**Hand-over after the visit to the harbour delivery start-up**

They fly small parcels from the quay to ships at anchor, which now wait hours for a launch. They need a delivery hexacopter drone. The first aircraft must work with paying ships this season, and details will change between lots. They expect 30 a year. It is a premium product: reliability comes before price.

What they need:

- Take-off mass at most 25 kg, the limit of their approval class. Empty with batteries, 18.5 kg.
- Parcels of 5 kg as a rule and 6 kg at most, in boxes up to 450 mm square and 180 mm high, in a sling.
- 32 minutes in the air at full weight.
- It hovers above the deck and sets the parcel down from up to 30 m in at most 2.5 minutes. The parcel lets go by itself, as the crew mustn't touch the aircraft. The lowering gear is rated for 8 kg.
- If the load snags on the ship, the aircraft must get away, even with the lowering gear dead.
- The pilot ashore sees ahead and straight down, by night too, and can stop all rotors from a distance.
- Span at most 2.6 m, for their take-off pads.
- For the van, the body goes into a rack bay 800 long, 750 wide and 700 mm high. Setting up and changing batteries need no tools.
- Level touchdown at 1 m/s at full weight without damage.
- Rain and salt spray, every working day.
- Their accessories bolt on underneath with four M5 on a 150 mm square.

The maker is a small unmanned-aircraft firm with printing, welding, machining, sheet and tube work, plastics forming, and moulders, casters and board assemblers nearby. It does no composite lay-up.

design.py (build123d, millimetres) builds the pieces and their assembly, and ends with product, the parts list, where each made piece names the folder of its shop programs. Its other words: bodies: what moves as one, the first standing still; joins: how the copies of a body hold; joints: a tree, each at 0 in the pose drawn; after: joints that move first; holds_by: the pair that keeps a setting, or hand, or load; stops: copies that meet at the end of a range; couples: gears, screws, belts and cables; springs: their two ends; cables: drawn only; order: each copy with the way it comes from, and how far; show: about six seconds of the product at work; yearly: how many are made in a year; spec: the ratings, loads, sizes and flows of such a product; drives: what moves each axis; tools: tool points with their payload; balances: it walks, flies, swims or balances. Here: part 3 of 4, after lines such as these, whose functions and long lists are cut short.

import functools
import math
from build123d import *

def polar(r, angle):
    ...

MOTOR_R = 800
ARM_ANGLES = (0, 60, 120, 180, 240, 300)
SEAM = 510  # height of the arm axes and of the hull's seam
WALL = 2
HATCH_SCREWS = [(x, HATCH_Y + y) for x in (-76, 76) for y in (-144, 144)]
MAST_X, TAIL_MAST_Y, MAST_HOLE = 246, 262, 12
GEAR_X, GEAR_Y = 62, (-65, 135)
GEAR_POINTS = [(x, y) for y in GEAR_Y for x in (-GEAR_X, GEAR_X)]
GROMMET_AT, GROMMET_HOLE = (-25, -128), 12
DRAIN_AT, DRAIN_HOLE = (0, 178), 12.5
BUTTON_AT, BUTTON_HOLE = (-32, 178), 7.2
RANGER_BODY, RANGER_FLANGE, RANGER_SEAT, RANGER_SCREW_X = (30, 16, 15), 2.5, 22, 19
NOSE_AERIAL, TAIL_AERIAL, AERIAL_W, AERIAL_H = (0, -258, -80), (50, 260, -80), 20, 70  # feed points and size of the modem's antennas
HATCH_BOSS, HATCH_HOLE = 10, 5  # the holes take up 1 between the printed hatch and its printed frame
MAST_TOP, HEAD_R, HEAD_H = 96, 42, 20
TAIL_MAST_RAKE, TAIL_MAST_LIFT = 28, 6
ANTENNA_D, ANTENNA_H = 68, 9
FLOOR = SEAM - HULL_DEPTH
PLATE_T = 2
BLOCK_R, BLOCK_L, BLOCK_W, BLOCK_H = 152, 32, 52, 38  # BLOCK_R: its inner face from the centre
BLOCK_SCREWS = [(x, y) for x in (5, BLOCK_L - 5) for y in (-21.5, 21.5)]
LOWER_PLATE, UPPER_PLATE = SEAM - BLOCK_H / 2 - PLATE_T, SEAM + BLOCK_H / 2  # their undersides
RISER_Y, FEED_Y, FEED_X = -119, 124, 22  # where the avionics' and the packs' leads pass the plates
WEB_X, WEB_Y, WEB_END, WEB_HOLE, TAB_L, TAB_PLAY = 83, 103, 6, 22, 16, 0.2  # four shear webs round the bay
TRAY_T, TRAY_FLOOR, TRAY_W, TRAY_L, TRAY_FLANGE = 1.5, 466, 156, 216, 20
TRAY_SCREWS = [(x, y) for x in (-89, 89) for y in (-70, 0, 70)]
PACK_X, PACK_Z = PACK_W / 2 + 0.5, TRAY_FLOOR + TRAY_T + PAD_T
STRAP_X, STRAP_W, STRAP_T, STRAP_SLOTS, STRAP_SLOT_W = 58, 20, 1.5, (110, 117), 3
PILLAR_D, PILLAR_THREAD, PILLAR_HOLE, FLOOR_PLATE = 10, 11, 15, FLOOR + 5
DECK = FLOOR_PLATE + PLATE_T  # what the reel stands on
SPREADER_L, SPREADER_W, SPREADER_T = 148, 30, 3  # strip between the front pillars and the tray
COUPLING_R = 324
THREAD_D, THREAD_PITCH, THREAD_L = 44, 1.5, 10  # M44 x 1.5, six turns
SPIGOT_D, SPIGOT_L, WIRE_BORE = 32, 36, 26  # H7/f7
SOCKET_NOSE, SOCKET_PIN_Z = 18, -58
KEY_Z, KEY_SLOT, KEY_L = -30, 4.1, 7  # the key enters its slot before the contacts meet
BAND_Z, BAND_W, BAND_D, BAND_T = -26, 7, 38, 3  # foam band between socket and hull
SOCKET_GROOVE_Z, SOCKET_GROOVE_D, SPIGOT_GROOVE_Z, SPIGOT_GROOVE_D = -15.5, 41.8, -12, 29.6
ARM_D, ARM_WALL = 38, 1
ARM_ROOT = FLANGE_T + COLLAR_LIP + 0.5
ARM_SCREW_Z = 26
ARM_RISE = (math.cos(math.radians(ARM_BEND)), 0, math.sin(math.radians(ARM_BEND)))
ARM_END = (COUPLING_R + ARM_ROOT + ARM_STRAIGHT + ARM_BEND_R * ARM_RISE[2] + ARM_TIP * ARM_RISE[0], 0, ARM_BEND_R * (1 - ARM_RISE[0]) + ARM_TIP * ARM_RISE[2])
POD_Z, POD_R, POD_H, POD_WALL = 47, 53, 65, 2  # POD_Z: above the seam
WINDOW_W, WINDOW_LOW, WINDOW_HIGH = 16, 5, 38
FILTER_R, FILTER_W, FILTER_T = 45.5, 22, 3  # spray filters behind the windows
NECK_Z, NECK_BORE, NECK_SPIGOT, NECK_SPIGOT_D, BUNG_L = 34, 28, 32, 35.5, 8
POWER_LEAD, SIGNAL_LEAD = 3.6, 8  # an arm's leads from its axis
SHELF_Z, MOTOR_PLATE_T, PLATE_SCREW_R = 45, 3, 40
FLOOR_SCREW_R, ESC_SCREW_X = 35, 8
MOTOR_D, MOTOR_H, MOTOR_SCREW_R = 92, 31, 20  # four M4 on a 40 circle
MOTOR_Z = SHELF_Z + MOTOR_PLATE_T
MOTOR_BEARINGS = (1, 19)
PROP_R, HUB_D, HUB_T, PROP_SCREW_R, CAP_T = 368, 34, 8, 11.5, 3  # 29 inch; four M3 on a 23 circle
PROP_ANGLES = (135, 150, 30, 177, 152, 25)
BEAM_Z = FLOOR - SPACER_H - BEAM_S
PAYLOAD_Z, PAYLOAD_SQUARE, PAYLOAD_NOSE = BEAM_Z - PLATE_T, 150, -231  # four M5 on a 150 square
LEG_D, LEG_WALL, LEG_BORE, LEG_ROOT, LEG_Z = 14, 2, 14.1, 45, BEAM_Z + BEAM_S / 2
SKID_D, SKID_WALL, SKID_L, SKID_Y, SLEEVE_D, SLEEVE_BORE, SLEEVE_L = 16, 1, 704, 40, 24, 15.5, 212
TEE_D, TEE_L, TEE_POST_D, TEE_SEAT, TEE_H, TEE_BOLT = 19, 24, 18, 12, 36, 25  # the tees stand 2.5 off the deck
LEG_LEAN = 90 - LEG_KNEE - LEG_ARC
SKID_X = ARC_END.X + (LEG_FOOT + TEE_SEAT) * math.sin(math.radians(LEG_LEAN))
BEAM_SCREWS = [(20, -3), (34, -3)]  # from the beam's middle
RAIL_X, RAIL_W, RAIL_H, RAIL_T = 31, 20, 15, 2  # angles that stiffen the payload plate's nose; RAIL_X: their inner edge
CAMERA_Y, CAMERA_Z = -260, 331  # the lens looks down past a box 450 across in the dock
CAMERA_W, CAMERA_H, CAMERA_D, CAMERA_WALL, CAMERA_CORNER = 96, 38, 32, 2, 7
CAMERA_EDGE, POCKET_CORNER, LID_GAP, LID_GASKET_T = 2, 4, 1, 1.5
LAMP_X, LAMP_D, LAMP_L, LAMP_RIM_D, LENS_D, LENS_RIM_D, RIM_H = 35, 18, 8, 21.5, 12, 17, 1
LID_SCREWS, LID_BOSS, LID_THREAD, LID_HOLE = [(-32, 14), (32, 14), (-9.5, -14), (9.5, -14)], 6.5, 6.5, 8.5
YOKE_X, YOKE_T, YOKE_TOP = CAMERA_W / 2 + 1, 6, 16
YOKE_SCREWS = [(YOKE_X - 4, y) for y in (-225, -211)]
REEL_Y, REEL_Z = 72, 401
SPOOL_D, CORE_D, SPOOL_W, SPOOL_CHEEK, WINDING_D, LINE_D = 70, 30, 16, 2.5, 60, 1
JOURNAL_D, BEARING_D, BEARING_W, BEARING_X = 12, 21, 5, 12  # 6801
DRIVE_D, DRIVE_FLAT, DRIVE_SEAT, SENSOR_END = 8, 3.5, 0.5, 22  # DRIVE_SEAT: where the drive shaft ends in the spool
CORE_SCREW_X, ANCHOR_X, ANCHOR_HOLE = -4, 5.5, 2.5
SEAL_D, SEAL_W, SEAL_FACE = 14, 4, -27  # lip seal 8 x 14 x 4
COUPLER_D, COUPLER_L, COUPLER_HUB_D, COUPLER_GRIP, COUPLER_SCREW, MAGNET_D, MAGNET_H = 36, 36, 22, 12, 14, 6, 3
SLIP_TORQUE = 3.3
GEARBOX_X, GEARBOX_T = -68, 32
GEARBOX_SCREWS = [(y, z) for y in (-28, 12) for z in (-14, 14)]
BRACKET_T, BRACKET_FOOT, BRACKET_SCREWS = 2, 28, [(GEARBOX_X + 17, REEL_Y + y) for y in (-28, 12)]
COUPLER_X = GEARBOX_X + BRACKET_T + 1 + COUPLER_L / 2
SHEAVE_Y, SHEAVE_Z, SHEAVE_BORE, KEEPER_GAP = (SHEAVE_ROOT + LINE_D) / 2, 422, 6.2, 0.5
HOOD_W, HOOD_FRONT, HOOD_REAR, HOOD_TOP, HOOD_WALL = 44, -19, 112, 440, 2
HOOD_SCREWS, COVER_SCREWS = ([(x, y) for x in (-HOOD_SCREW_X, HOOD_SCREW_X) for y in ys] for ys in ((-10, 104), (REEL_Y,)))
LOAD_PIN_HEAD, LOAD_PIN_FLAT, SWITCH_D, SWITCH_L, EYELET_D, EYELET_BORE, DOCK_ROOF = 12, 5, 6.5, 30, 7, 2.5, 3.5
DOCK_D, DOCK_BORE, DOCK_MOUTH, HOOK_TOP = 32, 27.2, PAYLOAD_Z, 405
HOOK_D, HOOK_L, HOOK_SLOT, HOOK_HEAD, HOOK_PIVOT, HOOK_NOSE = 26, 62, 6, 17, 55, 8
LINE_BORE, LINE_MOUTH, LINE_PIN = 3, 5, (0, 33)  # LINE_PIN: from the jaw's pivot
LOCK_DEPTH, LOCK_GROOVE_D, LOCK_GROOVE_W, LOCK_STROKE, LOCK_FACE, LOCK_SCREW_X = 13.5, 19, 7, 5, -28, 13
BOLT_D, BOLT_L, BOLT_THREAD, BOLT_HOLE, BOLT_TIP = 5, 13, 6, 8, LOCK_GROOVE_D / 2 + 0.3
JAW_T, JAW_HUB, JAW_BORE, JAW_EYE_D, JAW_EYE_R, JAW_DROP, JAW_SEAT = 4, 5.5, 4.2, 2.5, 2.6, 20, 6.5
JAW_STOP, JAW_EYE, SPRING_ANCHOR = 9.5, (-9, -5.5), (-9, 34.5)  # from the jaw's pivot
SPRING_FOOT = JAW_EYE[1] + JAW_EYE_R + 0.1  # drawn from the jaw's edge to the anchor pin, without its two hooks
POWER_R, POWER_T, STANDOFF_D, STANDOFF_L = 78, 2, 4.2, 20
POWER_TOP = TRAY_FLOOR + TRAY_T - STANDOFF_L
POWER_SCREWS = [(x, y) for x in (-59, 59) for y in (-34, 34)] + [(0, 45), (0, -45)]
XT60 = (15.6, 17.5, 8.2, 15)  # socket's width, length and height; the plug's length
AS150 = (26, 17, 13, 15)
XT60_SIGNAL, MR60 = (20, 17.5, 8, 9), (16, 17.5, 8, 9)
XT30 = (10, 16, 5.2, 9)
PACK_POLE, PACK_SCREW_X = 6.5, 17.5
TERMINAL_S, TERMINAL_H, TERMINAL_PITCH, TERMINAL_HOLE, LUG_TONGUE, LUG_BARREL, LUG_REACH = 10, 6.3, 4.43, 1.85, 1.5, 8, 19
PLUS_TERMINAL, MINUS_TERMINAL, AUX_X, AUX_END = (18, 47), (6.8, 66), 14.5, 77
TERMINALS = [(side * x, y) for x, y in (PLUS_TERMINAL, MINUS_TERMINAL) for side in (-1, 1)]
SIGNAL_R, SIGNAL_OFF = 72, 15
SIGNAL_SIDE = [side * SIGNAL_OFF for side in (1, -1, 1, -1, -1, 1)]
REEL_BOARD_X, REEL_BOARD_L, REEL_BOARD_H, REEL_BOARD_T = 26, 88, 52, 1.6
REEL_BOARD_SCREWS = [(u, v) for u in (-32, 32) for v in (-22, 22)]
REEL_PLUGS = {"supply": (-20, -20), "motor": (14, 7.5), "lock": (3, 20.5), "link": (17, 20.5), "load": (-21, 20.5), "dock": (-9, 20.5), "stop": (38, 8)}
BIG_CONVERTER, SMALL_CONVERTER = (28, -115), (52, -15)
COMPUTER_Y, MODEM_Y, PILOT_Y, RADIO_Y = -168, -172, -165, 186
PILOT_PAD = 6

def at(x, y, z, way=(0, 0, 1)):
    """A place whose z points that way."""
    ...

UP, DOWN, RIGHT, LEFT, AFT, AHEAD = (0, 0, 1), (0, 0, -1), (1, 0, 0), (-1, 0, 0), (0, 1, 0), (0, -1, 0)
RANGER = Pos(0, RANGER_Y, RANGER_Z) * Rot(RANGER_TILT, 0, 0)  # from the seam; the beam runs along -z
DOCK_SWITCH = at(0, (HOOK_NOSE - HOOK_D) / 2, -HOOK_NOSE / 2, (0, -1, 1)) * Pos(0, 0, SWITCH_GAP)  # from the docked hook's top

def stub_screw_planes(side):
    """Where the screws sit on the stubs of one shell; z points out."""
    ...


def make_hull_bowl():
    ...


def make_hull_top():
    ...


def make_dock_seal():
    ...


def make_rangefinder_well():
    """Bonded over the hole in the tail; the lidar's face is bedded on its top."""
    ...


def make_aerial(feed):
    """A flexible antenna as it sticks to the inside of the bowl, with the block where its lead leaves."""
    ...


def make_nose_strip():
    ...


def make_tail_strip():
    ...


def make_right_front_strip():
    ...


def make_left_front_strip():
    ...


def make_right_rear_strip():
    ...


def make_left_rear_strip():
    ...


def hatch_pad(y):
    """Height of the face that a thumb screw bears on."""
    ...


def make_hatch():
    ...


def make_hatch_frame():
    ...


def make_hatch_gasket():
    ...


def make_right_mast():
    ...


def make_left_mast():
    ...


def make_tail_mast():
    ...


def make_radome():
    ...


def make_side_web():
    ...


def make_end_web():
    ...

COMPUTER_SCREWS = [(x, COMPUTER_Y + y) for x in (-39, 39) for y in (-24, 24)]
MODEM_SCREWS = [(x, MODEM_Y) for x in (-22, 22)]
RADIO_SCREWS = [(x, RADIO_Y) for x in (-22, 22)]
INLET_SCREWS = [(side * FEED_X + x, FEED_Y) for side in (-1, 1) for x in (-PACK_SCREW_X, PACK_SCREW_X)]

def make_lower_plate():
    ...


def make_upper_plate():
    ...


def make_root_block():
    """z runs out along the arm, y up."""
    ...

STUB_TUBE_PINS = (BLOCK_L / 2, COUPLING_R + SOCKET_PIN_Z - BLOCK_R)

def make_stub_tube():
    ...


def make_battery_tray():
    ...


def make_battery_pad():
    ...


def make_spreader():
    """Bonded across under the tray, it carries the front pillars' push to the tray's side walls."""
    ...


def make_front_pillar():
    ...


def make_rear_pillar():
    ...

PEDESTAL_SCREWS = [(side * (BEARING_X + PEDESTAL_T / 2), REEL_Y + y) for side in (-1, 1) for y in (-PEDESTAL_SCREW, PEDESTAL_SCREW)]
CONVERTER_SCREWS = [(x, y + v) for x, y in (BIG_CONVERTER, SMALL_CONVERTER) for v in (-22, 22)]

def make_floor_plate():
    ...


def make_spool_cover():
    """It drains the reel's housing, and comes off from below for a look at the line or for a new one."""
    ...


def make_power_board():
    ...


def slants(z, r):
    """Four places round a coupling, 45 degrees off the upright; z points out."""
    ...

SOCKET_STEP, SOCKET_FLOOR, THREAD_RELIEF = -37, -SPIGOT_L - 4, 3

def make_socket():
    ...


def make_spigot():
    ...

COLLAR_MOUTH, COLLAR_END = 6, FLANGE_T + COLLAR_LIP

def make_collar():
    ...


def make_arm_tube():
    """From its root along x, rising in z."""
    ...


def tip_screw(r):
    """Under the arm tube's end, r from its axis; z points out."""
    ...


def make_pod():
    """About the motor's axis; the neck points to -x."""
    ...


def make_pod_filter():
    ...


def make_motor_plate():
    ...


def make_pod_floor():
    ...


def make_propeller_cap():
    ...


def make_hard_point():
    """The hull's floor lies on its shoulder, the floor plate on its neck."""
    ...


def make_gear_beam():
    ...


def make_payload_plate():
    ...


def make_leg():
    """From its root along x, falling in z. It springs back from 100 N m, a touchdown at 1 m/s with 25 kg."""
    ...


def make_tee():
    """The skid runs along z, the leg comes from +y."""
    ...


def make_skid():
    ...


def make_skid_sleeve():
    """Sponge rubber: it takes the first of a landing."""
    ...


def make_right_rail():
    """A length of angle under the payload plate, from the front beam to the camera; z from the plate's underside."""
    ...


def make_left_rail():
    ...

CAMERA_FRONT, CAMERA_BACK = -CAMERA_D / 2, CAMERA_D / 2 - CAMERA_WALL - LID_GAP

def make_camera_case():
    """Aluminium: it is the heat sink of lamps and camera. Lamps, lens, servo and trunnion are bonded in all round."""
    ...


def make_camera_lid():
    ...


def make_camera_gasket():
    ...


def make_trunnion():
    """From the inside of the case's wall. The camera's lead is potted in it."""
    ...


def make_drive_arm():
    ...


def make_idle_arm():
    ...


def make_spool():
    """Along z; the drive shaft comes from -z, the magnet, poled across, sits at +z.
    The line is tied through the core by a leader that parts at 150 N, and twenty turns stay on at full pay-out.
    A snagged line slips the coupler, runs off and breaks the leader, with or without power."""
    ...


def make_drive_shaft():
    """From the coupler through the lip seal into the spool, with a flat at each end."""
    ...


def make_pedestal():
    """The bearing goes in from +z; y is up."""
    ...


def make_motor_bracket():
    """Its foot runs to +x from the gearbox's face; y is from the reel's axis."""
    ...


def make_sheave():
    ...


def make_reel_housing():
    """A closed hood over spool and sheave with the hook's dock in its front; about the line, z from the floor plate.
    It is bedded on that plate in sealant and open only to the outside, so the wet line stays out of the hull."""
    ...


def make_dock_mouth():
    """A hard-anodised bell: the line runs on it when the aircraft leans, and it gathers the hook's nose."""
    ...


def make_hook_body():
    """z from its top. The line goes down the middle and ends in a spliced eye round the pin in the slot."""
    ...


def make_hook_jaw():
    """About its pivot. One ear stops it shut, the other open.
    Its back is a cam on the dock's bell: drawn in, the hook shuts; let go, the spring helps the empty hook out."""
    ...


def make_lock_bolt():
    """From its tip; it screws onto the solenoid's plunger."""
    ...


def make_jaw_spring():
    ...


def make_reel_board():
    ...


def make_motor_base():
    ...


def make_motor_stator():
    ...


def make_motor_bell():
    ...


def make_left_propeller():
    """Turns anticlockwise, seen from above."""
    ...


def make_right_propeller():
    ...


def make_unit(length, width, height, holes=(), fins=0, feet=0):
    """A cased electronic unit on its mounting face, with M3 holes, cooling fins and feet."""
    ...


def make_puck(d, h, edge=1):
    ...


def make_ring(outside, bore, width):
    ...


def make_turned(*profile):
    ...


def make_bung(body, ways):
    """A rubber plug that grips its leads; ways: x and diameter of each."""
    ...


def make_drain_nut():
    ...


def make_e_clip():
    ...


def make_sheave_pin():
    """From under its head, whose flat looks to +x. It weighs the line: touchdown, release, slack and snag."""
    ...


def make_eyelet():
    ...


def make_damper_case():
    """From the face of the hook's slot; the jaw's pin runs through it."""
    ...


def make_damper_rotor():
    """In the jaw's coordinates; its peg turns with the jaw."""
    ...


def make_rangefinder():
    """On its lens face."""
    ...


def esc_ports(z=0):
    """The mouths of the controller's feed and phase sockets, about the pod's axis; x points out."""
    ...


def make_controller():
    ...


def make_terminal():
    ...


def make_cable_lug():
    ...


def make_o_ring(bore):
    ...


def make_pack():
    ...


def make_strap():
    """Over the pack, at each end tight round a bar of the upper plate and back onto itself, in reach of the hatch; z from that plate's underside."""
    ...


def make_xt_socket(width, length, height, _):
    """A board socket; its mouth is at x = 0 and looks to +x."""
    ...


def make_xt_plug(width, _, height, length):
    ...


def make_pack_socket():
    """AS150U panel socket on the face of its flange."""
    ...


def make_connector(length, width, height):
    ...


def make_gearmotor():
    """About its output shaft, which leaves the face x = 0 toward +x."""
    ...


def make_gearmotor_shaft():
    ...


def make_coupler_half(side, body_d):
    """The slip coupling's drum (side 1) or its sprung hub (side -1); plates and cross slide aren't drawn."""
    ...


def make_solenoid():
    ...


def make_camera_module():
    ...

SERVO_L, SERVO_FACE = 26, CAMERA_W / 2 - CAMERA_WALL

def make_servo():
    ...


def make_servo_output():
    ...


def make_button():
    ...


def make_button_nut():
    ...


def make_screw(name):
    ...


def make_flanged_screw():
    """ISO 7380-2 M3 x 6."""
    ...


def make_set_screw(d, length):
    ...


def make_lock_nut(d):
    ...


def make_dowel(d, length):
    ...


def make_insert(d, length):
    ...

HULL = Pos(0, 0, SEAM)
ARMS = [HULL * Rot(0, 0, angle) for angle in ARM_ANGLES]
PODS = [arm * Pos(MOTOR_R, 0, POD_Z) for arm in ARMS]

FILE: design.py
FILTERS = [Rot(0, 0, 45 + 90 * k) * Location(Plane((FILTER_R - FILTER_T, 0, (WINDOW_LOW + WINDOW_HIGH) / 2), x_dir=AFT, z_dir=RIGHT)) for k in range(4)]
MOTORS = [pod * Pos(0, 0, MOTOR_Z) for pod in PODS]
ROTORS = [Pos(*polar(MOTOR_R, angle), SEAM + POD_Z + MOTOR_Z) * Rot(0, 0, blade) for angle, blade in zip(ARM_ANGLES, PROP_ANGLES)]
HEADS_AT = [(MAST_X, 0, SEAM + MAST_TOP), (-MAST_X, 0, SEAM + MAST_TOP), (0, TAIL_MAST_Y + TAIL_MAST_RAKE, SEAM + MAST_TOP + TAIL_MAST_LIFT)]
LEGS = [Pos(0, y, 0) * Rot(0, 0, turn) for y in GEAR_Y for turn in (180, 0)]
TEES = [leg * Pos(SKID_X, 0, SLEEVE_D / 2) * Rot(0, -LEG_LEAN, 0) * Rot(90, 0, 0) for leg in LEGS]
CAMERA = Pos(0, CAMERA_Y, CAMERA_Z)
REEL = Location(Plane((0, REEL_Y, REEL_Z), x_dir=UP, z_dir=RIGHT))
REEL_BOARD = Location(Plane((REEL_BOARD_X, REEL_Y, REEL_Z), x_dir=AFT, z_dir=RIGHT))
LOCK = Location(Plane((0, LOCK_FACE, HOOK_TOP - LOCK_DEPTH), x_dir=RIGHT, z_dir=AHEAD))
PIVOT_Z = HOOK_TOP - HOOK_PIVOT
JAW = Pos(0, JAW_T / 2, PIVOT_Z) * Rot(90, 0, 0)
PLATE_TOP, LOWER_TOP = UPPER_PLATE + PLATE_T, LOWER_PLATE + PLATE_T
PILOT_Z = PLATE_TOP + PILOT_PAD
PACK_SOCKETS = [Pos(side * FEED_X, FEED_Y, UPPER_PLATE) * Rot(0, 0, 90 - 90 * side) for side in (-1, 1)]
OUTLETS = [Rot(0, 0, angle) * Pos(POWER_R, 0, POWER_TOP) for angle in ARM_ANGLES]
AUX = [Pos(x, -AUX_END, POWER_TOP) * Rot(0, 0, -90) for x in (AUX_X, -AUX_X)]


def along(r):
    """On each arm's axis, r from the centre; z points out and y up."""
    return [arm * Location(Plane((r, 0, 0), x_dir=AFT, z_dir=RIGHT)) for arm in ARMS]


def ring(r, z, first=45, way=UP):
    return [at(*polar(r, first + 90 * k), z, way) for k in range(4)]


# Screws are blackened stainless. In tapped holes they are set with medium thread-locker; through bolts have nylon-insert nuts.
STANDARD = {
    "Block screw": "ISO7380 M4x10", "Tray screw": "ISO7380 M4x8", "Pillar screw": "ISO7380 M4x12", "Gear screw": "ISO4762 M4x45", "Arm screw": "ISO7380 M3x5",
    "Tip screw": "TAPPING 2.9x6.5", "Motor plate screw": "ISO7380 M4x8", "Motor screw": "ISO4762 M4x8", "Propeller screw": "ISO4762 M3x16", "Pod screw": "ISO7380 M3x6",
    "Controller screw": "ISO4762 M3x8", "Tee bolt": "ISO7380 M3x25", "Beam screw": "ISO7380 M3x12",
    "Yoke screw": "TAPPING 2.9x13", "Lid screw": "ISO7380 M2.5x8", "Servo screw": "ISO7380 M2.5x8", "Unit screw": "ISO7380 M3x8", "Pedestal screw": "ISO7380 M3x8",
    "Bracket bolt": "ISO7380 M4x10", "Gearbox screw": "ISO7380 M4x8", "Housing screw": "TAPPING 2.9x9.5", "Lock screw": "TAPPING 2.9x9.5", "Reel board screw": "TAPPING 2.9x9.5",
    "Power board screw": "ISO7380 M3x8", "Socket screw": "ISO7380 M3x6", "Terminal screw": "ISO7380 M5x6", "Cover screw": "ISO7380 M3x8", "Rangefinder screw": "TAPPING 2.9x9.5"}

if __name__ == "__main__":
    screw = {name: make_screw(size) for name, size in STANDARD.items()}
    root_block, stub_tube, socket, spigot, collar, arm_tube = make_root_block(), make_stub_tube(), make_socket(), make_spigot(), make_collar(), make_arm_tube()
    pod, pod_filter, pod_floor, motor_plate, propeller_cap, radome = make_pod(), make_pod_filter(), make_pod_floor(), make_motor_plate(), make_propeller_cap(), make_radome()
    motor_base, motor_stator, motor_bell, motor_bearing = make_motor_base(), make_motor_stator(), make_motor_bell(), make_ring(BEARING_D, JOURNAL_D, BEARING_W)
    left_propeller, right_propeller = make_left_propeller(), make_right_propeller()
    controller, feed_plug, phase_plug, stub_screw = make_controller(), make_xt_plug(*XT60_SIGNAL), make_xt_plug(*MR60), make_flanged_screw()
    receptacle = make_turned((0, -14), (WIRE_BORE / 2 - 0.1, -14), (WIRE_BORE / 2 - 0.1, 0), (SPIGOT_D / 2 - 0.2, 0), (SPIGOT_D / 2 - 0.2, 3.8), (0, 3.8))
    arm_plug, antenna = make_puck(WIRE_BORE - 0.2, 14), make_puck(ANTENNA_D, ANTENNA_H, 2)
    spigot_ring, collar_ring, stub_band = make_o_ring(29), make_o_ring(41), make_ring(BAND_D + 2 * BAND_T, BAND_D, BAND_W)
    neck_bung = make_bung(make_puck(NECK_BORE + 2, BUNG_L, 2), [(-POWER_LEAD, 4.5), (POWER_LEAD, 4.5), (SIGNAL_LEAD, 2.5)])
    grommet = make_bung(make_turned((0, -2), (8, -2), (8, 0), (6, 0), (6, WALL), (7, WALL), (7, WALL + 0.6), (5.5, WALL + 2), (0, WALL + 2)), [(0, 2.5)])
    side_web, end_web, terminal, cable_lug = make_side_web(), make_end_web(), make_terminal(), make_cable_lug()
    sealing_washer, jaw_washer = make_ring(8, 4, 1), make_ring(9, 4.3, 0.8)
    tube_pin, key_pin, insert_4, insert_3 = make_dowel(3, 5), make_dowel(4, KEY_L), make_insert(4, 6), make_insert(3, 5)
    thumb_screw = make_turned((0, -16), (2, -16), (2, 0), (4.5, 0), (4.5, 3), (2.5, 4), (2.5, 9), (6, 10), (6, 13), (5.5, 13.5), (0, 13.5))
    clinch_nut, standoff = make_turned((2, -0.9), (2.7, -0.9), (2.7, 0), (3.95, 0), (3.95, 2), (2, 2)), make_ring(STANDOFF_D, 3, STANDOFF_L)
    nut_3, nut_4 = make_lock_nut(3), make_lock_nut(4)

    front_pillar, rear_pillar, hard_point, gear_beam, leg, tee = make_front_pillar(), make_rear_pillar(), make_hard_point(), make_gear_beam(), make_leg(), make_tee()
    skid, sleeve = make_skid(), make_skid_sleeve()
    skid_plug = make_turned((0, -10), (SKID_D / 2 - SKID_WALL - 0.5, -10), (SKID_D / 2 - SKID_WALL + 0.25, -8), (SKID_D / 2 - SKID_WALL + 0.25, 0), (10, 0), (10, 1.5), (8, 3), (0, 3))
    pack, strap, pack_socket = make_pack(), make_strap(), make_pack_socket()
    xt60_socket, xt30_socket = make_xt_socket(*XT60), make_xt_socket(*XT30)
    xt60_plug, pack_plug, xt30_plug = make_xt_plug(*XT60), make_xt_plug(*AS150), make_xt_plug(*XT30)
    signal_connector, stop_connector, reel_connector = make_connector(6, 9.5, 4.3), make_connector(6, 5.8, 4.3), make_connector(9, 7, 11)
    pilot_pad, set_screw = make_puck(14, PILOT_PAD, 0.5), make_set_screw(4, 5)
    pedestal, outer_ring, inner_ring = make_pedestal(), make_ring(BEARING_D, 14.9, BEARING_W), make_ring(14.9, JOURNAL_D, BEARING_W)
    lamp = make_turned((0, 2.5 - LAMP_L), (LAMP_D / 2, 2.5 - LAMP_L), (LAMP_D / 2, -1.5), (10.5, -1.5), (10.5, 0), (LAMP_D / 2, 0), (LAMP_D / 2, 2), (LAMP_D / 2 - 0.5, 2.5), (0, 2.5))
    assembly = Compound(children=[
        # hull
        HULL * make_hull_bowl(),  # Hull bowl-1
        HULL * make_hull_top(),  # Hull top-1
        HULL * make_nose_strip(),  # Nose strip-1
        HULL * make_tail_strip(),  # Tail strip-1
        HULL * make_right_front_strip(),  # Right front strip-1
        HULL * make_left_front_strip(),  # Left front strip-1
        HULL * make_right_rear_strip(),  # Right rear strip-1
        HULL * make_left_rear_strip(),  # Left rear strip-1
        HULL * make_hatch(),  # Hatch-1
        HULL * make_hatch_frame(),  # Hatch frame-1
        HULL * make_hatch_gasket(),  # Hatch gasket-1
        *[HULL * Pos(x, y, hatch_pad(y) - HATCH_BOSS) * insert_4 for x, y in HATCH_SCREWS],  # Hatch insert
        *[HULL * Pos(x, y, hatch_pad(y)) * sealing_washer for x, y in HATCH_SCREWS],  # Sealing washer
        *[HULL * Pos(x, y, hatch_pad(y) + 1) * thumb_screw for x, y in HATCH_SCREWS],  # Thumb screw
        HULL * Pos(MAST_X, 0) * make_right_mast(),  # Right mast-1
        HULL * Pos(-MAST_X, 0) * make_left_mast(),  # Left mast-1
        HULL * Pos(0, TAIL_MAST_Y) * make_tail_mast(),  # Tail mast-1
        *[Pos(x, y, z + 6) * antenna for x, y, z in HEADS_AT],  # Satellite antenna
        *[Pos(x, y, z + HEAD_H - 8) * radome for x, y, z in HEADS_AT],  # Radome
        *[HULL * Location(plane) * stub_screw for side in (-1, 1) for plane in stub_screw_planes(side)],  # Stub screw
        Pos(*GROMMET_AT, FLOOR) * grommet,  # Grommet-1
        Pos(0, 0, FLOOR + WALL) * make_dock_seal(),  # Dock seal-1
        Pos(*DRAIN_AT, FLOOR) * make_turned((0, -5), (7.5, -5), (8.5, -4), (8.5, 0), (6, 0), (6, 7), (3, 7), (3, -2), (0, -2)),  # Breather drain-1
        Pos(*DRAIN_AT, FLOOR + WALL) * make_drain_nut(),  # Drain nut-1
        HULL * make_rangefinder_well(),  # Rangefinder well-1
        HULL * RANGER * Pos(0, 0, RANGER_SEAT) * make_rangefinder(),  # Rangefinder-1
        *[HULL * RANGER * Pos(x, 0, RANGER_SEAT + RANGER_FLANGE) * screw["Rangefinder screw"] for x in (-RANGER_SCREW_X, RANGER_SCREW_X)],  # Rangefinder screw
        HULL * make_aerial(NOSE_AERIAL),  # Nose antenna-1
        HULL * make_aerial(TAIL_AERIAL),  # Tail antenna-1
        # centre frame
        Pos(0, 0, LOWER_PLATE) * make_lower_plate(),  # Lower plate-1
        Pos(0, 0, UPPER_PLATE) * make_upper_plate(),  # Upper plate-1
        *[Location(Plane((x - PLATE_T / 2, 0, SEAM), x_dir=AFT, z_dir=RIGHT)) * side_web for x in (-WEB_X, WEB_X)],  # Side web
        *[Location(Plane((0, y + PLATE_T / 2, SEAM), x_dir=RIGHT, z_dir=AHEAD)) * end_web for y in (-WEB_Y, WEB_Y)],  # End web
        *[place * root_block for place in along(BLOCK_R)],  # Root block
        *[place * stub_tube for place in along(BLOCK_R)],  # Stub tube
        *[place * socket for place in along(COUPLING_R)],  # Socket
        *[place * at(0, BLOCK_H / 2 - 5.2, z, AFT) * tube_pin for place in along(BLOCK_R) for z in STUB_TUBE_PINS],  # Tube pin
        *[place * Pos(0, 0, SOCKET_FLOOR) * receptacle for place in along(COUPLING_R)],  # Arm receptacle
        *[place * Pos(0, 0, SOCKET_GROOVE_Z) * collar_ring for place in along(COUPLING_R)],  # Collar ring
        *[place * Pos(0, 0, BAND_Z) * stub_band for place in along(COUPLING_R)],  # Stub band
        *[place * at(0, WIRE_BORE / 2 + 0.5, KEY_Z, AFT) * key_pin for place in along(COUPLING_R)],  # Key pin
        *[arm * at(BLOCK_R + x, y, side * (BLOCK_H / 2 + PLATE_T), (0, 0, side)) * screw["Block screw"] for side in (-1, 1) for arm in ARMS for x, y in BLOCK_SCREWS],  # Block screw
        Pos(0, 0, TRAY_FLOOR) * make_battery_tray(),  # Battery tray-1
        *[Pos(x, y, LOWER_TOP) * clinch_nut for x, y in TRAY_SCREWS],  # Clinch nut
        *[at(x, y, LOWER_PLATE - TRAY_T, DOWN) * screw["Tray screw"] for x, y in TRAY_SCREWS],  # Tray screw
        Pos(0, 0, TRAY_FLOOR + TRAY_T) * make_battery_pad(),  # Battery pad-1
        Pos(0, 0, TRAY_FLOOR - SPREADER_T) * make_spreader(),  # Spreader-1
        *[Pos(x, 0, PACK_Z) * pack for x in (-PACK_X, PACK_X)],  # Battery pack
        *[Pos(x, 0, UPPER_PLATE) * strap for x in (-STRAP_X, STRAP_X)],  # Battery strap
        Pos(0, 0, FLOOR_PLATE) * make_floor_plate(),  # Floor plate-1
        *[Pos(x, y, DECK) * front_pillar for x, y in GEAR_POINTS[:2]],  # Front pillar
        *[Pos(x, y, DECK) * rear_pillar for x, y in GEAR_POINTS[2:]],  # Rear pillar
        *[Pos(x, y, TRAY_FLOOR + TRAY_T if y < 0 else LOWER_TOP) * screw["Pillar screw"] for x, y in GEAR_POINTS],  # Pillar screw
        # arms
        *[place * spigot for place in along(COUPLING_R)],  # Spigot
        *[place * collar for place in along(COUPLING_R)],  # Collar
        *[place * Pos(0, 0, SPIGOT_GROOVE_Z) * spigot_ring for place in along(COUPLING_R)],  # Spigot ring
        *[place * Pos(0, 0, -SPIGOT_L - 0.2) * arm_plug for place in along(COUPLING_R)],  # Arm plug
        *[arm * Pos(COUPLING_R + ARM_ROOT, 0, 0) * arm_tube for arm in ARMS],  # Arm tube
        *[place * slant * screw["Arm screw"] for place in along(COUPLING_R) for slant in slants(ARM_SCREW_Z, ARM_D / 2)],  # Arm screw
        *[arm * tip_screw(ARM_D / 2) * screw["Tip screw"] for arm in ARMS],  # Tip screw
        *[place * pod for place in PODS],  # Pod
        *[arm * Location(Plane(Vector(ARM_END) - Vector(ARM_RISE) * NECK_SPIGOT, x_dir=AFT, z_dir=ARM_RISE)) * neck_bung for arm in ARMS],  # Neck bung
        *[place * spot * pod_filter for place in PODS for spot in FILTERS],  # Pod filter
        *[place * spot * insert_4 for place in PODS for spot in ring(PLATE_SCREW_R, SHELF_Z)],  # Motor plate insert
        *[place * spot * insert_3 for place in PODS for spot in ring(FLOOR_SCREW_R, PLATE_T, 0, DOWN)],  # Pod insert
        *[place * Pos(0, 0, SHELF_Z) * motor_plate for place in PODS],  # Motor plate
        *[place * spot * screw["Motor plate screw"] for place in PODS for spot in ring(PLATE_SCREW_R, MOTOR_Z)],  # Motor plate screw
        *[place * motor_base for place in MOTORS],  # Motor base
        *[place * motor_stator for place in MOTORS],  # Motor stator
        *[place * Pos(0, 0, z) * motor_bearing for place in MOTORS for z in MOTOR_BEARINGS],  # Motor bearing
        *[place * motor_bell for place in ROTORS],  # Motor bell
        *[place * spot * screw["Motor screw"] for place in PODS for spot in ring(MOTOR_SCREW_R, SHELF_Z, 45, DOWN)],  # Motor screw
        *[place * pod_floor for place in PODS],  # Pod floor
        *[place * Pos(0, 0, PLATE_T) * controller for place in PODS],  # Speed controller
        *[place * esc_ports()[0] * feed_plug for place in PODS],  # Controller plug
        *[place * esc_ports()[1] * phase_plug for place in PODS],  # Phase plug
        *[place * at(x, 0, 0, DOWN) * screw["Controller screw"] for place in PODS for x in (-ESC_SCREW_X, ESC_SCREW_X)],  # Controller screw
        *[place * spot * screw["Pod screw"] for place in PODS for spot in ring(FLOOR_SCREW_R, 0, 0, DOWN)],  # Pod screw
        *[place * Pos(0, 0, MOTOR_H) * left_propeller for place in ROTORS[::2]],  # Left propeller
        *[place * Pos(0, 0, MOTOR_H) * right_propeller for place in ROTORS[1::2]],  # Right propeller
        *[place * Pos(0, 0, MOTOR_H + HUB_T) * propeller_cap for place in ROTORS],  # Propeller cap
        *[place * spot * screw["Propeller screw"] for place in ROTORS for spot in ring(PROP_SCREW_R, MOTOR_H + HUB_T + CAP_T)],  # Propeller screw
        # landing gear
        *[Pos(x, y, FLOOR) * hard_point for x, y in GEAR_POINTS],  # Hard point
        *[Pos(0, y, BEAM_Z) * gear_beam for y in GEAR_Y],  # Gear beam
        Pos(0, 0, PAYLOAD_Z) * make_payload_plate(),  # Payload plate-1
        *[at(x, y, PAYLOAD_Z, DOWN) * screw["Gear screw"] for x, y in GEAR_POINTS],  # Gear screw
        Pos(0, 0, PAYLOAD_Z) * make_right_rail(),  # Right rail-1
        Pos(0, 0, PAYLOAD_Z) * make_left_rail(),  # Left rail-1
        *[at(side * x, v + y, PAYLOAD_Z - (RAIL_T if v < 0 and x > RAIL_X else 0), DOWN) * screw["Beam screw"] for v in GEAR_Y for side in (-1, 1) for x, y in BEAM_SCREWS],  # Beam screw
        *[place * Pos(LEG_ROOT, 0, LEG_Z) * leg for place in LEGS],  # Leg
        *[place * tee for place in TEES],  # Tee
        *[place * Pos(0, TEE_BOLT, TEE_POST_D / 2) * screw["Tee bolt"] for place in TEES],  # Tee bolt
        *[place * at(0, TEE_BOLT, -TEE_POST_D / 2, DOWN) * nut_3 for place in TEES],  # Tee nut
        *[at(x, SKID_Y, SLEEVE_D / 2, AFT) * skid for x in (-SKID_X, SKID_X)],  # Skid
        *[at(x, SKID_Y - SKID_L / 2, SLEEVE_D / 2, AFT) * sleeve for x in (-SKID_X, SKID_X)],  # Front sleeve
        *[at(x, SKID_Y + SKID_L / 2, SLEEVE_D / 2, AHEAD) * sleeve for x in (-SKID_X, SKID_X)],  # Rear sleeve
        *[at(x, SKID_Y + end * SKID_L / 2, SLEEVE_D / 2, (0, end, 0)) * skid_plug for x in (-SKID_X, SKID_X) for end in (-1, 1)],  # Skid plug
        # camera
        CAMERA * make_camera_case(),  # Camera case-1
        CAMERA * Pos(0, CAMERA_D / 2, 0) * Rot(90, 0, 0) * make_camera_lid(),  # Camera lid-1
        CAMERA * Pos(0, CAMERA_BACK + LID_GAP, 0) * Rot(90, 0, 0) * make_camera_gasket(),  # Camera gasket-1
        CAMERA * at(-SERVO_FACE, 0, 0, LEFT) * make_trunnion(),  # Trunnion-1
        *[CAMERA * at(x, CAMERA_D / 2, z, AFT) * screw["Lid screw"] for x, z in LID_SCREWS],  # Lid screw
        CAMERA * make_camera_module(),  # Camera module-1
        *[CAMERA * at(x, CAMERA_FRONT + CAMERA_WALL, 0, AHEAD) * lamp for x in (-LAMP_X, LAMP_X)],  # Lamp
        CAMERA * make_servo(),  # Tilt servo-1
        CAMERA * make_servo_output(),  # Tilt servo output-1
        CAMERA * make_drive_arm(),  # Drive arm-1
        CAMERA * make_idle_arm(),  # Idle arm-1
        CAMERA * at(YOKE_X + YOKE_T, 0, 0, RIGHT) * screw["Servo screw"],  # Servo screw-1
        *[at(side * x, y, PAYLOAD_Z - RAIL_T, DOWN) * screw["Yoke screw"] for side in (-1, 1) for x, y in YOKE_SCREWS],  # Yoke screw
        # reel
        REEL * make_spool(),  # Spool-1
        REEL * Pos(0, 0, -SPOOL_W / 2) * make_ring(WINDING_D, CORE_D, SPOOL_W),  # Wound line-1
        REEL * Pos(0, 0, SENSOR_END - MAGNET_H) * make_puck(MAGNET_D, MAGNET_H, 0.15),  # Spool magnet-1
        *[Location(Plane((side * BEARING_X, REEL_Y, REEL_Z), x_dir=(0, -side, 0), z_dir=(-side, 0, 0))) * pedestal for side in (-1, 1)],  # Pedestal
        *[at(side * BEARING_X, REEL_Y, REEL_Z, (side, 0, 0)) * outer_ring for side in (-1, 1)],  # Spool bearing outer
        *[at(side * BEARING_X, REEL_Y, REEL_Z, (side, 0, 0)) * inner_ring for side in (-1, 1)],  # Spool bearing inner
        *[at(x, y, FLOOR_PLATE, DOWN) * screw["Pedestal screw"] for x, y in PEDESTAL_SCREWS],  # Pedestal screw
        REEL * make_drive_shaft(),  # Drive shaft-1
        REEL * at(-DRIVE_FLAT - 10, 0, CORE_SCREW_X, LEFT) * make_set_screw(5, 10),  # Core screw-1
        REEL * Pos(0, 0, SEAL_FACE) * make_ring(SEAL_D, DRIVE_D - 0.3, SEAL_W),  # Shaft seal-1
        REEL * Pos(0, 0, COUPLER_X) * make_coupler_half(1, COUPLER_D),  # Coupler-1
        REEL * Pos(0, 0, COUPLER_X) * make_coupler_half(-1, COUPLER_D - 4),  # Coupler hub-1
        *[REEL * at(DRIVE_FLAT + 5, 0, COUPLER_X + z, RIGHT) * set_screw for z in (-COUPLER_SCREW, COUPLER_SCREW)],  # Set screw
        Pos(GEARBOX_X, REEL_Y, REEL_Z) * make_gearmotor(),  # Gearmotor-1
        REEL * Pos(0, 0, GEARBOX_X) * make_gearmotor_shaft(),  # Gearmotor shaft-1
        Pos(GEARBOX_X, REEL_Y, DECK) * make_motor_bracket(),  # Motor bracket-1
        *[at(GEARBOX_X + BRACKET_T, REEL_Y + y, REEL_Z + z, RIGHT) * screw["Gearbox screw"] for y, z in GEARBOX_SCREWS],  # Gearbox screw
        *[at(x, y, FLOOR_PLATE, DOWN) * screw["Bracket bolt"] for x, y in BRACKET_SCREWS],  # Bracket bolt
        *[Pos(x, y, DECK + BRACKET_T) * nut_4 for x, y in BRACKET_SCREWS],  # Bracket nut
        Pos(0, 0, DECK) * make_reel_housing(),  # Reel housing-1
        *[at(x, y, FLOOR_PLATE, DOWN) * screw["Housing screw"] for x, y in HOOD_SCREWS],  # Housing screw
        Pos(0, 0, FLOOR_PLATE - PLATE_T) * make_spool_cover(),  # Spool cover-1
        *[at(x, y, DECK, DOWN) * insert_3 for x, y in COVER_SCREWS],  # Cover insert
        *[at(x, y, FLOOR_PLATE - PLATE_T, DOWN) * screw["Cover screw"] for x, y in COVER_SCREWS],  # Cover screw
        Pos(0, 0, DOCK_MOUTH) * make_dock_mouth(),  # Dock mouth-1
        Pos(0, 0, HOOK_TOP) * make_eyelet(),  # Eyelet-1
        Pos(0, 0, HOOK_TOP) * DOCK_SWITCH * make_puck(SWITCH_D, SWITCH_L, 0.5),  # Dock switch-1
        at(0, SHEAVE_Y, SHEAVE_Z, RIGHT) * make_sheave(),  # Sheave-1
        Location(Plane((HOOD_W / 2, SHEAVE_Y, SHEAVE_Z), x_dir=UP, z_dir=RIGHT)) * make_sheave_pin(),  # Sheave pin-1
        Location(Plane((-HOOD_W / 2 - 0.3, SHEAVE_Y, SHEAVE_Z), x_dir=DOWN, z_dir=LEFT)) * make_e_clip(),  # Sheave clip-1
        LOCK * make_solenoid(),  # Lock solenoid-1
        LOCK * Pos(0, 0, LOCK_FACE + BOLT_TIP + BOLT_L) * make_turned((0, -5), (1.5, -5), (1.5, 0), (2, 0), (2, 23), (0, 23)),  # Lock plunger-1
        LOCK * Pos(0, 0, LOCK_FACE + BOLT_TIP) * make_lock_bolt(),  # Lock bolt-1
        *[LOCK * Pos(x, 0, 2) * screw["Lock screw"] for x in (-LOCK_SCREW_X, LOCK_SCREW_X)],  # Lock screw
        REEL_BOARD * make_reel_board(),  # Reel board-1
        *[REEL_BOARD * Pos(u, v, REEL_BOARD_T) * screw["Reel board screw"] for u, v in REEL_BOARD_SCREWS],  # Reel board screw
        *[REEL_BOARD * Pos(u, v, REEL_BOARD_T) * reel_connector for plug, (u, v) in REEL_PLUGS.items() if plug != "motor"],  # Reel connector
        REEL_BOARD * Pos(*REEL_PLUGS["motor"], REEL_BOARD_T) * make_connector(11.8, 8.5, 11),  # Motor connector-1
        Pos(0, 0, HOOK_TOP) * make_hook_body(),  # Hook body-1
        JAW * make_hook_jaw(),  # Hook jaw-1
        JAW * make_damper_rotor(),  # Jaw damper rotor-1
        at(0, HOOK_SLOT / 2, PIVOT_Z, AFT) * make_damper_case(),  # Jaw damper-1
        at(0, -JAW_T / 2 - 0.15, PIVOT_Z, AHEAD) * jaw_washer,  # Jaw washer-1
        at(0, -12, PIVOT_Z, AFT) * make_dowel(4, 24),  # Jaw pin-1
        at(JAW_STOP, -6, PIVOT_Z, AFT) * make_dowel(3, 12),  # Stop pin-1
        at(SPRING_ANCHOR[0], -8, PIVOT_Z + SPRING_ANCHOR[1], AFT) * make_dowel(2.5, 16),  # Anchor pin-1
        at(LINE_PIN[0], -12, PIVOT_Z + LINE_PIN[1], AFT) * make_dowel(3, 24),  # Line pin-1
        Pos(JAW_EYE[0], 0, PIVOT_Z + SPRING_FOOT) * make_jaw_spring(),  # Jaw spring-1
        # power and avionics
        Pos(0, 0, POWER_TOP - POWER_T) * make_power_board(),  # Power board-1
        *[at(x, y, TRAY_FLOOR + TRAY_T, DOWN) * standoff for x, y in POWER_SCREWS],  # Standoff
        *[at(x, y, POWER_TOP - POWER_T, DOWN) * screw["Power board screw"] for x, y in POWER_SCREWS],  # Power board screw
        *[place * xt60_socket for place in OUTLETS],  # Arm feed socket
        *[place * xt60_plug for place in OUTLETS],  # Arm feed plug
        *[Pos(x, y, POWER_TOP) * terminal for x, y in TERMINALS],  # Inlet terminal
        *[Pos(x, y, POWER_TOP + TERMINAL_H) * cable_lug for x, y in TERMINALS],  # Inlet lug
        *[Pos(x, y, POWER_TOP + TERMINAL_H + LUG_TONGUE) * screw["Terminal screw"] for x, y in TERMINALS],  # Terminal screw
        *[place * xt30_socket for place in AUX],  # Converter socket
        *[place * xt30_plug for place in AUX],  # Converter plug
        *[Rot(0, 0, angle) * Pos(SIGNAL_R, side, POWER_TOP) * signal_connector for angle, side in zip(ARM_ANGLES, SIGNAL_SIDE)],  # Signal connector
        *[Pos(x, -SIGNAL_OFF, POWER_TOP) * stop_connector for x in (-SIGNAL_R, SIGNAL_R)],  # Stop connector
        Pos(0, -SIGNAL_R, POWER_TOP) * make_connector(13.3, 6, 4.3),  # Pilot connector-1
        *[place * pack_socket for place in PACK_SOCKETS],  # Pack socket
        *[place * Location(Plane((0, -AS150[2] / 2, 0), x_dir=UP, z_dir=AFT)) * pack_plug for place in PACK_SOCKETS],  # Pack plug
        *[at(x, y, PLATE_TOP) * screw["Socket screw"] for x, y in INLET_SCREWS],  # Socket screw
        Pos(*BIG_CONVERTER, DECK) * make_unit(58, 60, 20, [(0, -22), (0, 22)], fins=12),  # Reel converter-1
        Pos(*SMALL_CONVERTER, DECK) * make_unit(36, 58, 16, [(0, -22), (0, 22)], fins=7),  # Avionics converter-1
        Pos(0, COMPUTER_Y, LOWER_PLATE) * Rot(180, 0, 0) * make_unit(90, 62, 30, [(x, y - COMPUTER_Y) for x, y in COMPUTER_SCREWS], fins=18, feet=3),  # Mission computer-1
        Pos(0, MODEM_Y, LOWER_TOP) * make_unit(60, 70, 20, [(x, 0) for x, _ in MODEM_SCREWS], fins=11),  # Modem-1
        Pos(0, RADIO_Y, PLATE_TOP) * make_unit(64, 42, 18, [(x, 0) for x, _ in RADIO_SCREWS], fins=12),  # Radio-1
        Pos(0, PILOT_Y, PILOT_Z) * make_unit(84, 46, 20),  # Flight controller-1
        *[Pos(x, PILOT_Y + y, PLATE_TOP) * pilot_pad for x in (-32, 32) for y in (-14, 14)],  # Damper
        at(*BUTTON_AT, FLOOR + WALL, DOWN) * make_button(),  # Arming button-1
        at(*BUTTON_AT, FLOOR, DOWN) * make_button_nut(),  # Button nut-1
        *[at(x, y, FLOOR_PLATE, DOWN) * screw["Unit screw"] for x, y in CONVERTER_SCREWS],  # Unit screw
        *[at(x, y, LOWER_PLATE, DOWN) * screw["Unit screw"] for x, y in MODEM_SCREWS],  # Unit screw
        *[at(x, y, LOWER_TOP) * screw["Unit screw"] for x, y in COMPUTER_SCREWS],  # Unit screw
        *[at(x, y, UPPER_PLATE, DOWN) * screw["Unit screw"] for x, y in RADIO_SCREWS],  # Unit screw
    ])


# ================================================================ product
GREY, BLACK, SILVER, NYLON = "#6c6e73 paint", "#18181a anodised", "aluminium", "#1d1d20 plastic"
T6, SHEET = "aluminium 6061-T6", "aluminium 5052-H32"
ARM_NUMBERS = range(1, len(ARM_ANGLES) + 1)


def made(name, material, finish, **more):
    return {name: {"folder": name.lower().replace(" ", "_"), "material": material, "finish": finish, **more}}

def bought(name, what, grams, finish=NYLON, **more):
    return {name: {"bought": what, "grams": grams, "finish": finish, **more}}


def thread(d, start, end, male=False, pitch=None):
    return {"male": male, "d": d, "pitch": pitch or {2.5: 0.45, 3: 0.5, 4: 0.7, 5: 0.8}[d], "from": list(start), "to": list(end)}


def tapped(d, spots, z0, z1):
    return [thread(d, (x, y, z0), (x, y, z1)) for x, y in spots]


def each(name, *numbers):
    return [f"{name}-{n}" for n in numbers]


def run(name, first, last):
    return each(name, *range(first, last + 1))


def group_of(name, n, count=4):
    """The copies of a piece that belong to the n-th arm."""
    return run(name, count * (n - 1) + 1, count * n)


def propeller(n):
    return f"{'Left' if n % 2 else 'Right'} propeller-{(n + 1) // 2}"


MOTOR = "brushless outrunner motor 92 x 31, 100 KV, 12S, 1400 W, 32 A peak, stainless bearings"
GEARMOTOR = "DC motor with worm gear 24 V 65 W, 40:1 self-locking, 100 rpm, 2.8 N m"
SOLENOID = "sealed stainless pull solenoid 24 V 4 W, 5 mm stroke, spring return"
SERVO = "waterproof micro servo 5 V, 0.25 N m"
COUPLER = f"friction slip coupling with Oldham slide 36 x 36, bores 8, set to {SLIP_TORQUE} N m"
DAMPER = "sealed stainless rotary damper 10 x 8 with hollow rotor, 30 N mm at 1 rad/s"
STRIPS = ["Nose strip", "Tail strip", "Right front strip", "Left front strip", "Right rear strip", "Left rear strip"]
SQUARE = [polar(1, 45 + 90 * k) for k in range(4)]

PIECES = {
    **made("Hull bowl", "ASA", GREY), **made("Hull top", "ASA", GREY), **made("Hatch", "PA12", GREY), **made("Hatch frame", "PA12", NYLON),
    **{name: piece for strip in STRIPS for name, piece in made(strip, "PA12", NYLON).items()},
    **made("Right mast", "PA12", GREY), **made("Left mast", "PA12", GREY), **made("Tail mast", "PA12", GREY), **made("Radome", "PA12", GREY),
    **made("Lower plate", T6, BLACK), **made("Upper plate", T6, BLACK), **made("Side web", T6, BLACK), **made("End web", T6, BLACK), **made("Root block", T6, BLACK), **made("Stub tube", T6, SILVER),
    **made("Socket", T6, BLACK, threads=[thread(THREAD_D, (0, 0, 0), (0, 0, -THREAD_L), True, THREAD_PITCH)]),
    **made("Collar", T6, BLACK, threads=[thread(THREAD_D, (0, 0, COLLAR_MOUTH - SOCKET_NOSE), (0, 0, 0), False, THREAD_PITCH)]),
    **made("Spigot", T6, SILVER), **made("Arm tube", T6, GREY), **made("Pod", "PA12", GREY, inside=NYLON), **made("Motor plate", T6, BLACK), **made("Pod floor", T6, GREY),
    **made("Pod filter", "foam", "black foam"), **made("Propeller cap", T6, BLACK), **made("Battery tray", SHEET, SILVER), **made("Battery pad", "foam", "black foam"), **made("Floor plate", T6, BLACK),
    **made("Front pillar", T6, SILVER), **made("Rear pillar", T6, SILVER), **made("Hard point", T6, GREY), **made("Gear beam", T6, BLACK), **made("Payload plate", T6, BLACK),
    **made("Leg", "aluminium 7075-T6", BLACK), **made("Tee", T6, SILVER), **made("Skid", T6, BLACK), **made("Right rail", T6, BLACK), **made("Left rail", T6, BLACK), **made("Spreader", T6, SILVER),
    **made("Front sleeve", "foam", "#a81c22 rubber", folder="skid_sleeve"), **made("Rear sleeve", "foam", "#2a2b30 rubber", folder="skid_sleeve"),
    **made("Camera case", T6, BLACK), **made("Camera lid", T6, BLACK), **made("Camera gasket", "foam", "black foam"), **made("Trunnion", T6, BLACK),
    **made("Drive arm", "PA12", NYLON), **made("Idle arm", "PA12", NYLON), **made("Rangefinder well", "PA12", NYLON),
    **made("Drive shaft", "stainless steel 316", "stainless steel"), **made("Spool cover", T6, BLACK), **made("Dock mouth", T6, BLACK),
    **made("Spool", T6, SILVER), **made("Pedestal", T6, SILVER), **made("Motor bracket", SHEET, SILVER), **made("Reel housing", "PA12", NYLON), **made("Sheave", "acetal (POM)", "white plastic"),
    **made("Hook body", "stainless steel 316", "stainless steel"), **made("Hook jaw", "stainless steel 316", "stainless steel"), **made("Jaw spring", "stainless steel 304", "stainless steel"),
    **made("Lock bolt", "stainless steel 316", "stainless steel"), **made("Power board", "FR4", "green"), **made("Reel board", "FR4", "green"),
    **bought("Motor base", MOTOR, 45, BLACK, material=T6, threads=tapped(4, [(MOTOR_SCREW_R * x, MOTOR_SCREW_R * y) for x, y in SQUARE], 0, 6)),
    **bought("Motor stator", MOTOR, 180, "copper", material="copper"), **bought("Motor bearing", MOTOR, 6, "stainless steel", material="stainless steel 420"),
    **bought("Motor bell", MOTOR, 120, BLACK, material=T6, threads=tapped(3, [(PROP_SCREW_R * x, PROP_SCREW_R * y) for x, y in SQUARE], MOTOR_H, 24.5)),
    **bought("Left propeller", "carbon propeller 29 x 9.5, anticlockwise", 95, "#38363a plastic"), **bought("Right propeller", "carbon propeller 29 x 9.5, clockwise", 95, "#38363a plastic"),
    **bought("Speed controller", "potted motor controller 12S 60 A, CAN, with address and gate-inhibit inputs and navigation lamp", 72, BLACK, material=T6, threads=tapped(3, [(-ESC_SCREW_X, 0), (ESC_SCREW_X, 0)], 0, 7)),
    **bought("Arm receptacle", "blind-mate connector socket, 2 x 60 A and 5 signal contacts", 14), **bought("Arm plug", "blind-mate connector plug, 2 x 60 A and 5 signal contacts", 12),
    **bought("Controller plug", "XT60 plug with 5 signal contacts", 5, "yellow plastic"), **bought("Phase plug", "MR60 plug, 3 ways", 4, "yellow plastic"),
    **bought("Battery pack", "lithium-ion battery pack 12S 44.4 V 16 Ah, 160 A peak, with protection, fuse, thermistor and handle", 2850, "#2b3f66 plastic"),
    **bought("Battery strap", "hook-and-loop strap 20 mm", 12, "#c8641e fabric", material="fabric"),
    **bought("Pack socket", "AS150U panel socket, 70 A, 150 A peak", 18, threads=tapped(3, [(-PACK_SCREW_X, 0), (PACK_SCREW_X, 0)], 0, -5)),
    **bought("Pack plug", "AS150U anti-spark plug, 70 A, 150 A peak", 13),
    **bought("Inlet terminal", "REDCUBE solder-in screw terminal M5, 85 A continuous", 4, "zinc steel", material="brass C360", threads=tapped(5, [(0, 0)], TERMINAL_H, 0.5)),
    **bought("Inlet lug", "tinned copper cable lug 10 mm2, M5, sleeved", 3, "zinc steel", material="copper"),
    **bought("Arm feed socket", "XT60PW board socket", 5, "yellow plastic"), **bought("Arm feed plug", "XT60 plug", 4, "yellow plastic"),
    **bought("Converter socket", "XT30PW board socket", 2, "yellow plastic"), **bought("Converter plug", "XT30 plug", 1, "yellow plastic"),
    **bought("Signal connector", "JST GH header with plug, 5 ways", 0.5, "white plastic"), **bought("Pilot connector", "JST GH header with plug, 8 ways", 0.7, "white plastic"),
    **bought("Reel connector", "JST header with plug", 1.5, "white plastic"), **bought("Stop connector", "JST GH header with plug, 2 ways", 0.3, "white plastic"),
    **bought("Motor connector", "JST VH header with plug, 3 ways", 2, "white plastic"),
    **bought("Reel converter", "DC converter 36-60 V to 24 V 150 W", 110, SILVER, material=T6, threads=tapped(3, [(0, -22), (0, 22)], 0, 7)),
    **bought("Avionics converter", "DC converter 36-60 V to 12 V 60 W", 55, SILVER, material=T6, threads=tapped(3, [(0, -22), (0, 22)], 0, 7)),
    **bought("Mission computer", "single-board computer 12 V 10 W in a finned case", 150, BLACK, material=T6, threads=tapped(3, [(x, y - COMPUTER_Y) for x, y in COMPUTER_SCREWS], 0, 7)),
    **bought("Modem", "LTE modem 12 V 4 W with two antenna sockets", 70, threads=tapped(3, [(x, 0) for x, _ in MODEM_SCREWS], 0, 7)),
    **bought("Nose antenna", "flexible self-adhesive LTE antenna 70 x 20 with coaxial lead", 4), **bought("Tail antenna", "flexible self-adhesive LTE diversity antenna 70 x 20 with coaxial lead", 4),
    **bought("Radio", "control and telemetry radio 5 V 1 W with its antenna and a stop output", 50, threads=tapped(3, [(x, 0) for x, _ in RADIO_SCREWS], 0, 7)),
    **bought("Flight controller", "flight controller 5 V 2 W, three inertial units and barometer", 75, "#d9731a plastic"),
    **bought("Damper", "self-adhesive silicone gel pad 14 x 6", 1, "#5a8fc0 rubber", material="silicone"),
    **bought("Satellite antenna", "GNSS receiver with antenna and compass 5 V 0.3 W", 35), **bought("Camera module", "HD camera module 12 V 2 W", 12),
    **bought("Lamp", "sealed LED lamp 12 V 2 W with lens, in a flanged aluminium body", 5, "#f2f0dc plastic"),
    **bought("Rangefinder", "sealed lidar rangefinder 5 V 0.5 W", 11), **bought("Dock switch", "sealed inductive proximity switch 6.5 x 30, 24 V, range 2 mm", 8, "stainless steel"),
    **bought("Tilt servo", SERVO, 13), **bought("Tilt servo output", SERVO, 1, "brass", material="brass C360", threads=[thread(2.5, (YOKE_X + 2.5, 0, 0), (YOKE_X - 3.5, 0, 0))]),
    **bought("Gearmotor", GEARMOTOR, 440, "zinc steel", material="aluminium A380", threads=[thread(4, (0, y, z), (-8, y, z)) for y, z in GEARBOX_SCREWS]),
    **bought("Gearmotor shaft", GEARMOTOR, 14, "steel", material="steel C45"),
    **{name: piece for half, z, grams in (("Coupler", COUPLER_SCREW, 50), ("Coupler hub", -COUPLER_SCREW, 55))
       for name, piece in bought(half, COUPLER, grams, SILVER, material=T6, threads=[thread(4, (COUPLER_HUB_D / 2, 0, z), (DRIVE_FLAT, 0, z))]).items()},
    **bought("Shaft seal", "NBR lip seal 8 x 14 x 4", 1, "black rubber", material="rubber NBR"), **bought("Eyelet", "polished ceramic line eyelet 7 x 2.5 x 3.5", 0.4, "white plastic"),
    **bought("Jaw damper", DAMPER, 3, "stainless steel", material="stainless steel 316"), **bought("Jaw damper rotor", DAMPER, 1, "stainless steel", material="stainless steel 316"),
    **bought("Lock solenoid", SOLENOID, 28, "stainless steel"), **bought("Lock plunger", SOLENOID, 3, "stainless steel", threads=[thread(3, (0, 0, 0), (0, 0, -5), True)]),
    **bought("Wound line", "braided polyethylene cord 1 mm, 1000 N, 32 m, with a spliced eye and a 150 N leader", 20, "#e8d84a fabric", material="cord"),
    **bought("Hatch gasket", "soft EPDM foam tape 7 x 3", 4, "black foam", material="foam"), **bought("Stub band", "soft EPDM foam tape 7 x 3, 130 long", 0.5, "black foam", material="foam"),
    **bought("Dock seal", "soft EPDM foam tape 10 x 4.5", 3, "black foam", material="foam"),
    **bought("Neck bung", "soft rubber sealing insert 30 x 8 with three cable holes", 5, "black rubber", material="rubber"),
    **bought("Sealing washer", "bonded sealing washer M4, stainless, with an NBR lip that keeps it on its screw", 0.3, "stainless steel", material="stainless steel 316"),
    **bought("Sheave pin", "sealed load pin 6 x 47, 500 N, stainless, with a 5 V amplifier in its head", 18, "stainless steel", material="stainless steel 316"),
    **bought("Thumb screw", "knurled thumb screw M4 x 16, stainless", 7, "stainless steel", material="stainless steel 316", threads=[thread(4, (0, 0, 0), (0, 0, -16), True)]),
    **bought("Stub screw", "flanged button head screw ISO 7380-2 M3 x 6, stainless", 0.6, "blackened steel", material="stainless steel 316", threads=[thread(3, (0, 0, 0), (0, 0, -6), True)]),
    **bought("Grommet", "slit rubber grommet 12 for a lead with its plug on", 1, "black rubber", material="rubber"), **bought("Skid plug", "ribbed rubber tube plug 16", 2, "black rubber", material="rubber"),
    **bought("Breather drain", "breather drain plug M12 x 1.5 with sealing ring", 3, threads=[thread(12, (0, 0, 0), (0, 0, 7), True, 1.5)]),
    **bought("Drain nut", "castellated plastic lock nut M12 x 1.5", 1, threads=[thread(12, (0, 0, 0), (0, 0, 4), False, 1.5)]),
    **bought("Arming button", "sealed latching push-button switch, 7 mm bush", 2, threads=[thread(7, (0, 0, 7), (0, 0, 0), True, 0.75)]),
    **bought("Button nut", "thin nut M7 x 0.75", 0.7, "zinc steel", threads=[thread(7, (0, 0, 0), (0, 0, 2), False, 0.75)]),
    **{name: {"bought": size, "finish": "blackened steel"} for name, size in STANDARD.items()},
    **{name: {"bought": size} for name, size in {
        "Hatch insert": "INSERT M4x6", "Motor plate insert": "INSERT M4x6", "Pod insert": "INSERT M3x5", "Clinch nut": "CLINCH M4", "Standoff": f"STANDOFF M3x{STANDOFF_L}",
        "Tee nut": "ISO10511 M3", "Bracket nut": "ISO10511 M4", "Set screw": "ISO4026 M4x5", "Core screw": "ISO4026 M5x10", "Spigot ring": "ORING 29x1.5", "Collar ring": "ORING 41x1.5",
        "Tube pin": "ISO2338 3x5", "Key pin": f"ISO2338 4x{KEY_L}", "Sheave clip": "DIN6799 5", "Jaw washer": "NYLON M4",
        "Cover insert": "INSERT M3x5", "Spool magnet": "MAGNET 6x3"}.items()},
    **{name: {"bought": size, "material": "stainless steel 316", "finish": "stainless steel"} for name, size in {
        "Jaw pin": "ISO2338 4x24", "Stop pin": "ISO2338 3x12", "Anchor pin": "ISO2338 2.5x16", "Line pin": "ISO2338 3x24"}.items()},
    **{f"Spool bearing {race}": {"bought": "BEARING 6801", "material": "stainless steel 420", "finish": "stainless steel"} for race in ("outer", "inner")}}  # 2RS

MASTS, WEBS = ["Right mast-1", "Left mast-1", "Tail mast-1"], each("Side web", 1, 2) + each("End web", 1, 2)
POWER_PARTS = [*run("Arm feed socket", 1, 6), *run("Inlet terminal", 1, 4), *run("Converter socket", 1, 2), *run("Signal connector", 1, 6), *run("Stop connector", 1, 2), "Pilot connector-1"]
REEL_CONNECTORS = [*run("Reel connector", 1, len(REEL_PLUGS) - 1), "Motor connector-1"]
JOINS = [
    *[[f"{strip}-1", "Hull bowl-1", "glue"] for strip in STRIPS],  # the top is only screwed on; its lap and the stub screws are bedded in non-setting sealant, which isn't drawn
    ["Dock seal-1", "Hull bowl-1", "glue"], ["Hatch frame-1", "Hull top-1", "glue"], ["Hatch gasket-1", "Hatch frame-1", "glue"], ["Grommet-1", "Hull bowl-1", "snap"],
    *[[copy, "Hull bowl-1", "glue"] for copy in [*run("Hard point", 1, 4), "Rangefinder well-1", "Nose antenna-1", "Tail antenna-1"]],
    *[[copy, host, "glue"] for copy in WEBS for host in ("Lower plate-1", "Upper plate-1")],
    *[[copy, "Hatch frame-1", "press"] for copy in run("Hatch insert", 1, 4)],  # knurled inserts, set with heat
    *[[copy, post, "glue"] for n, post in enumerate(MASTS, 1) for copy in ("Hull top-1", f"Satellite antenna-{n}", f"Radome-{n}")],
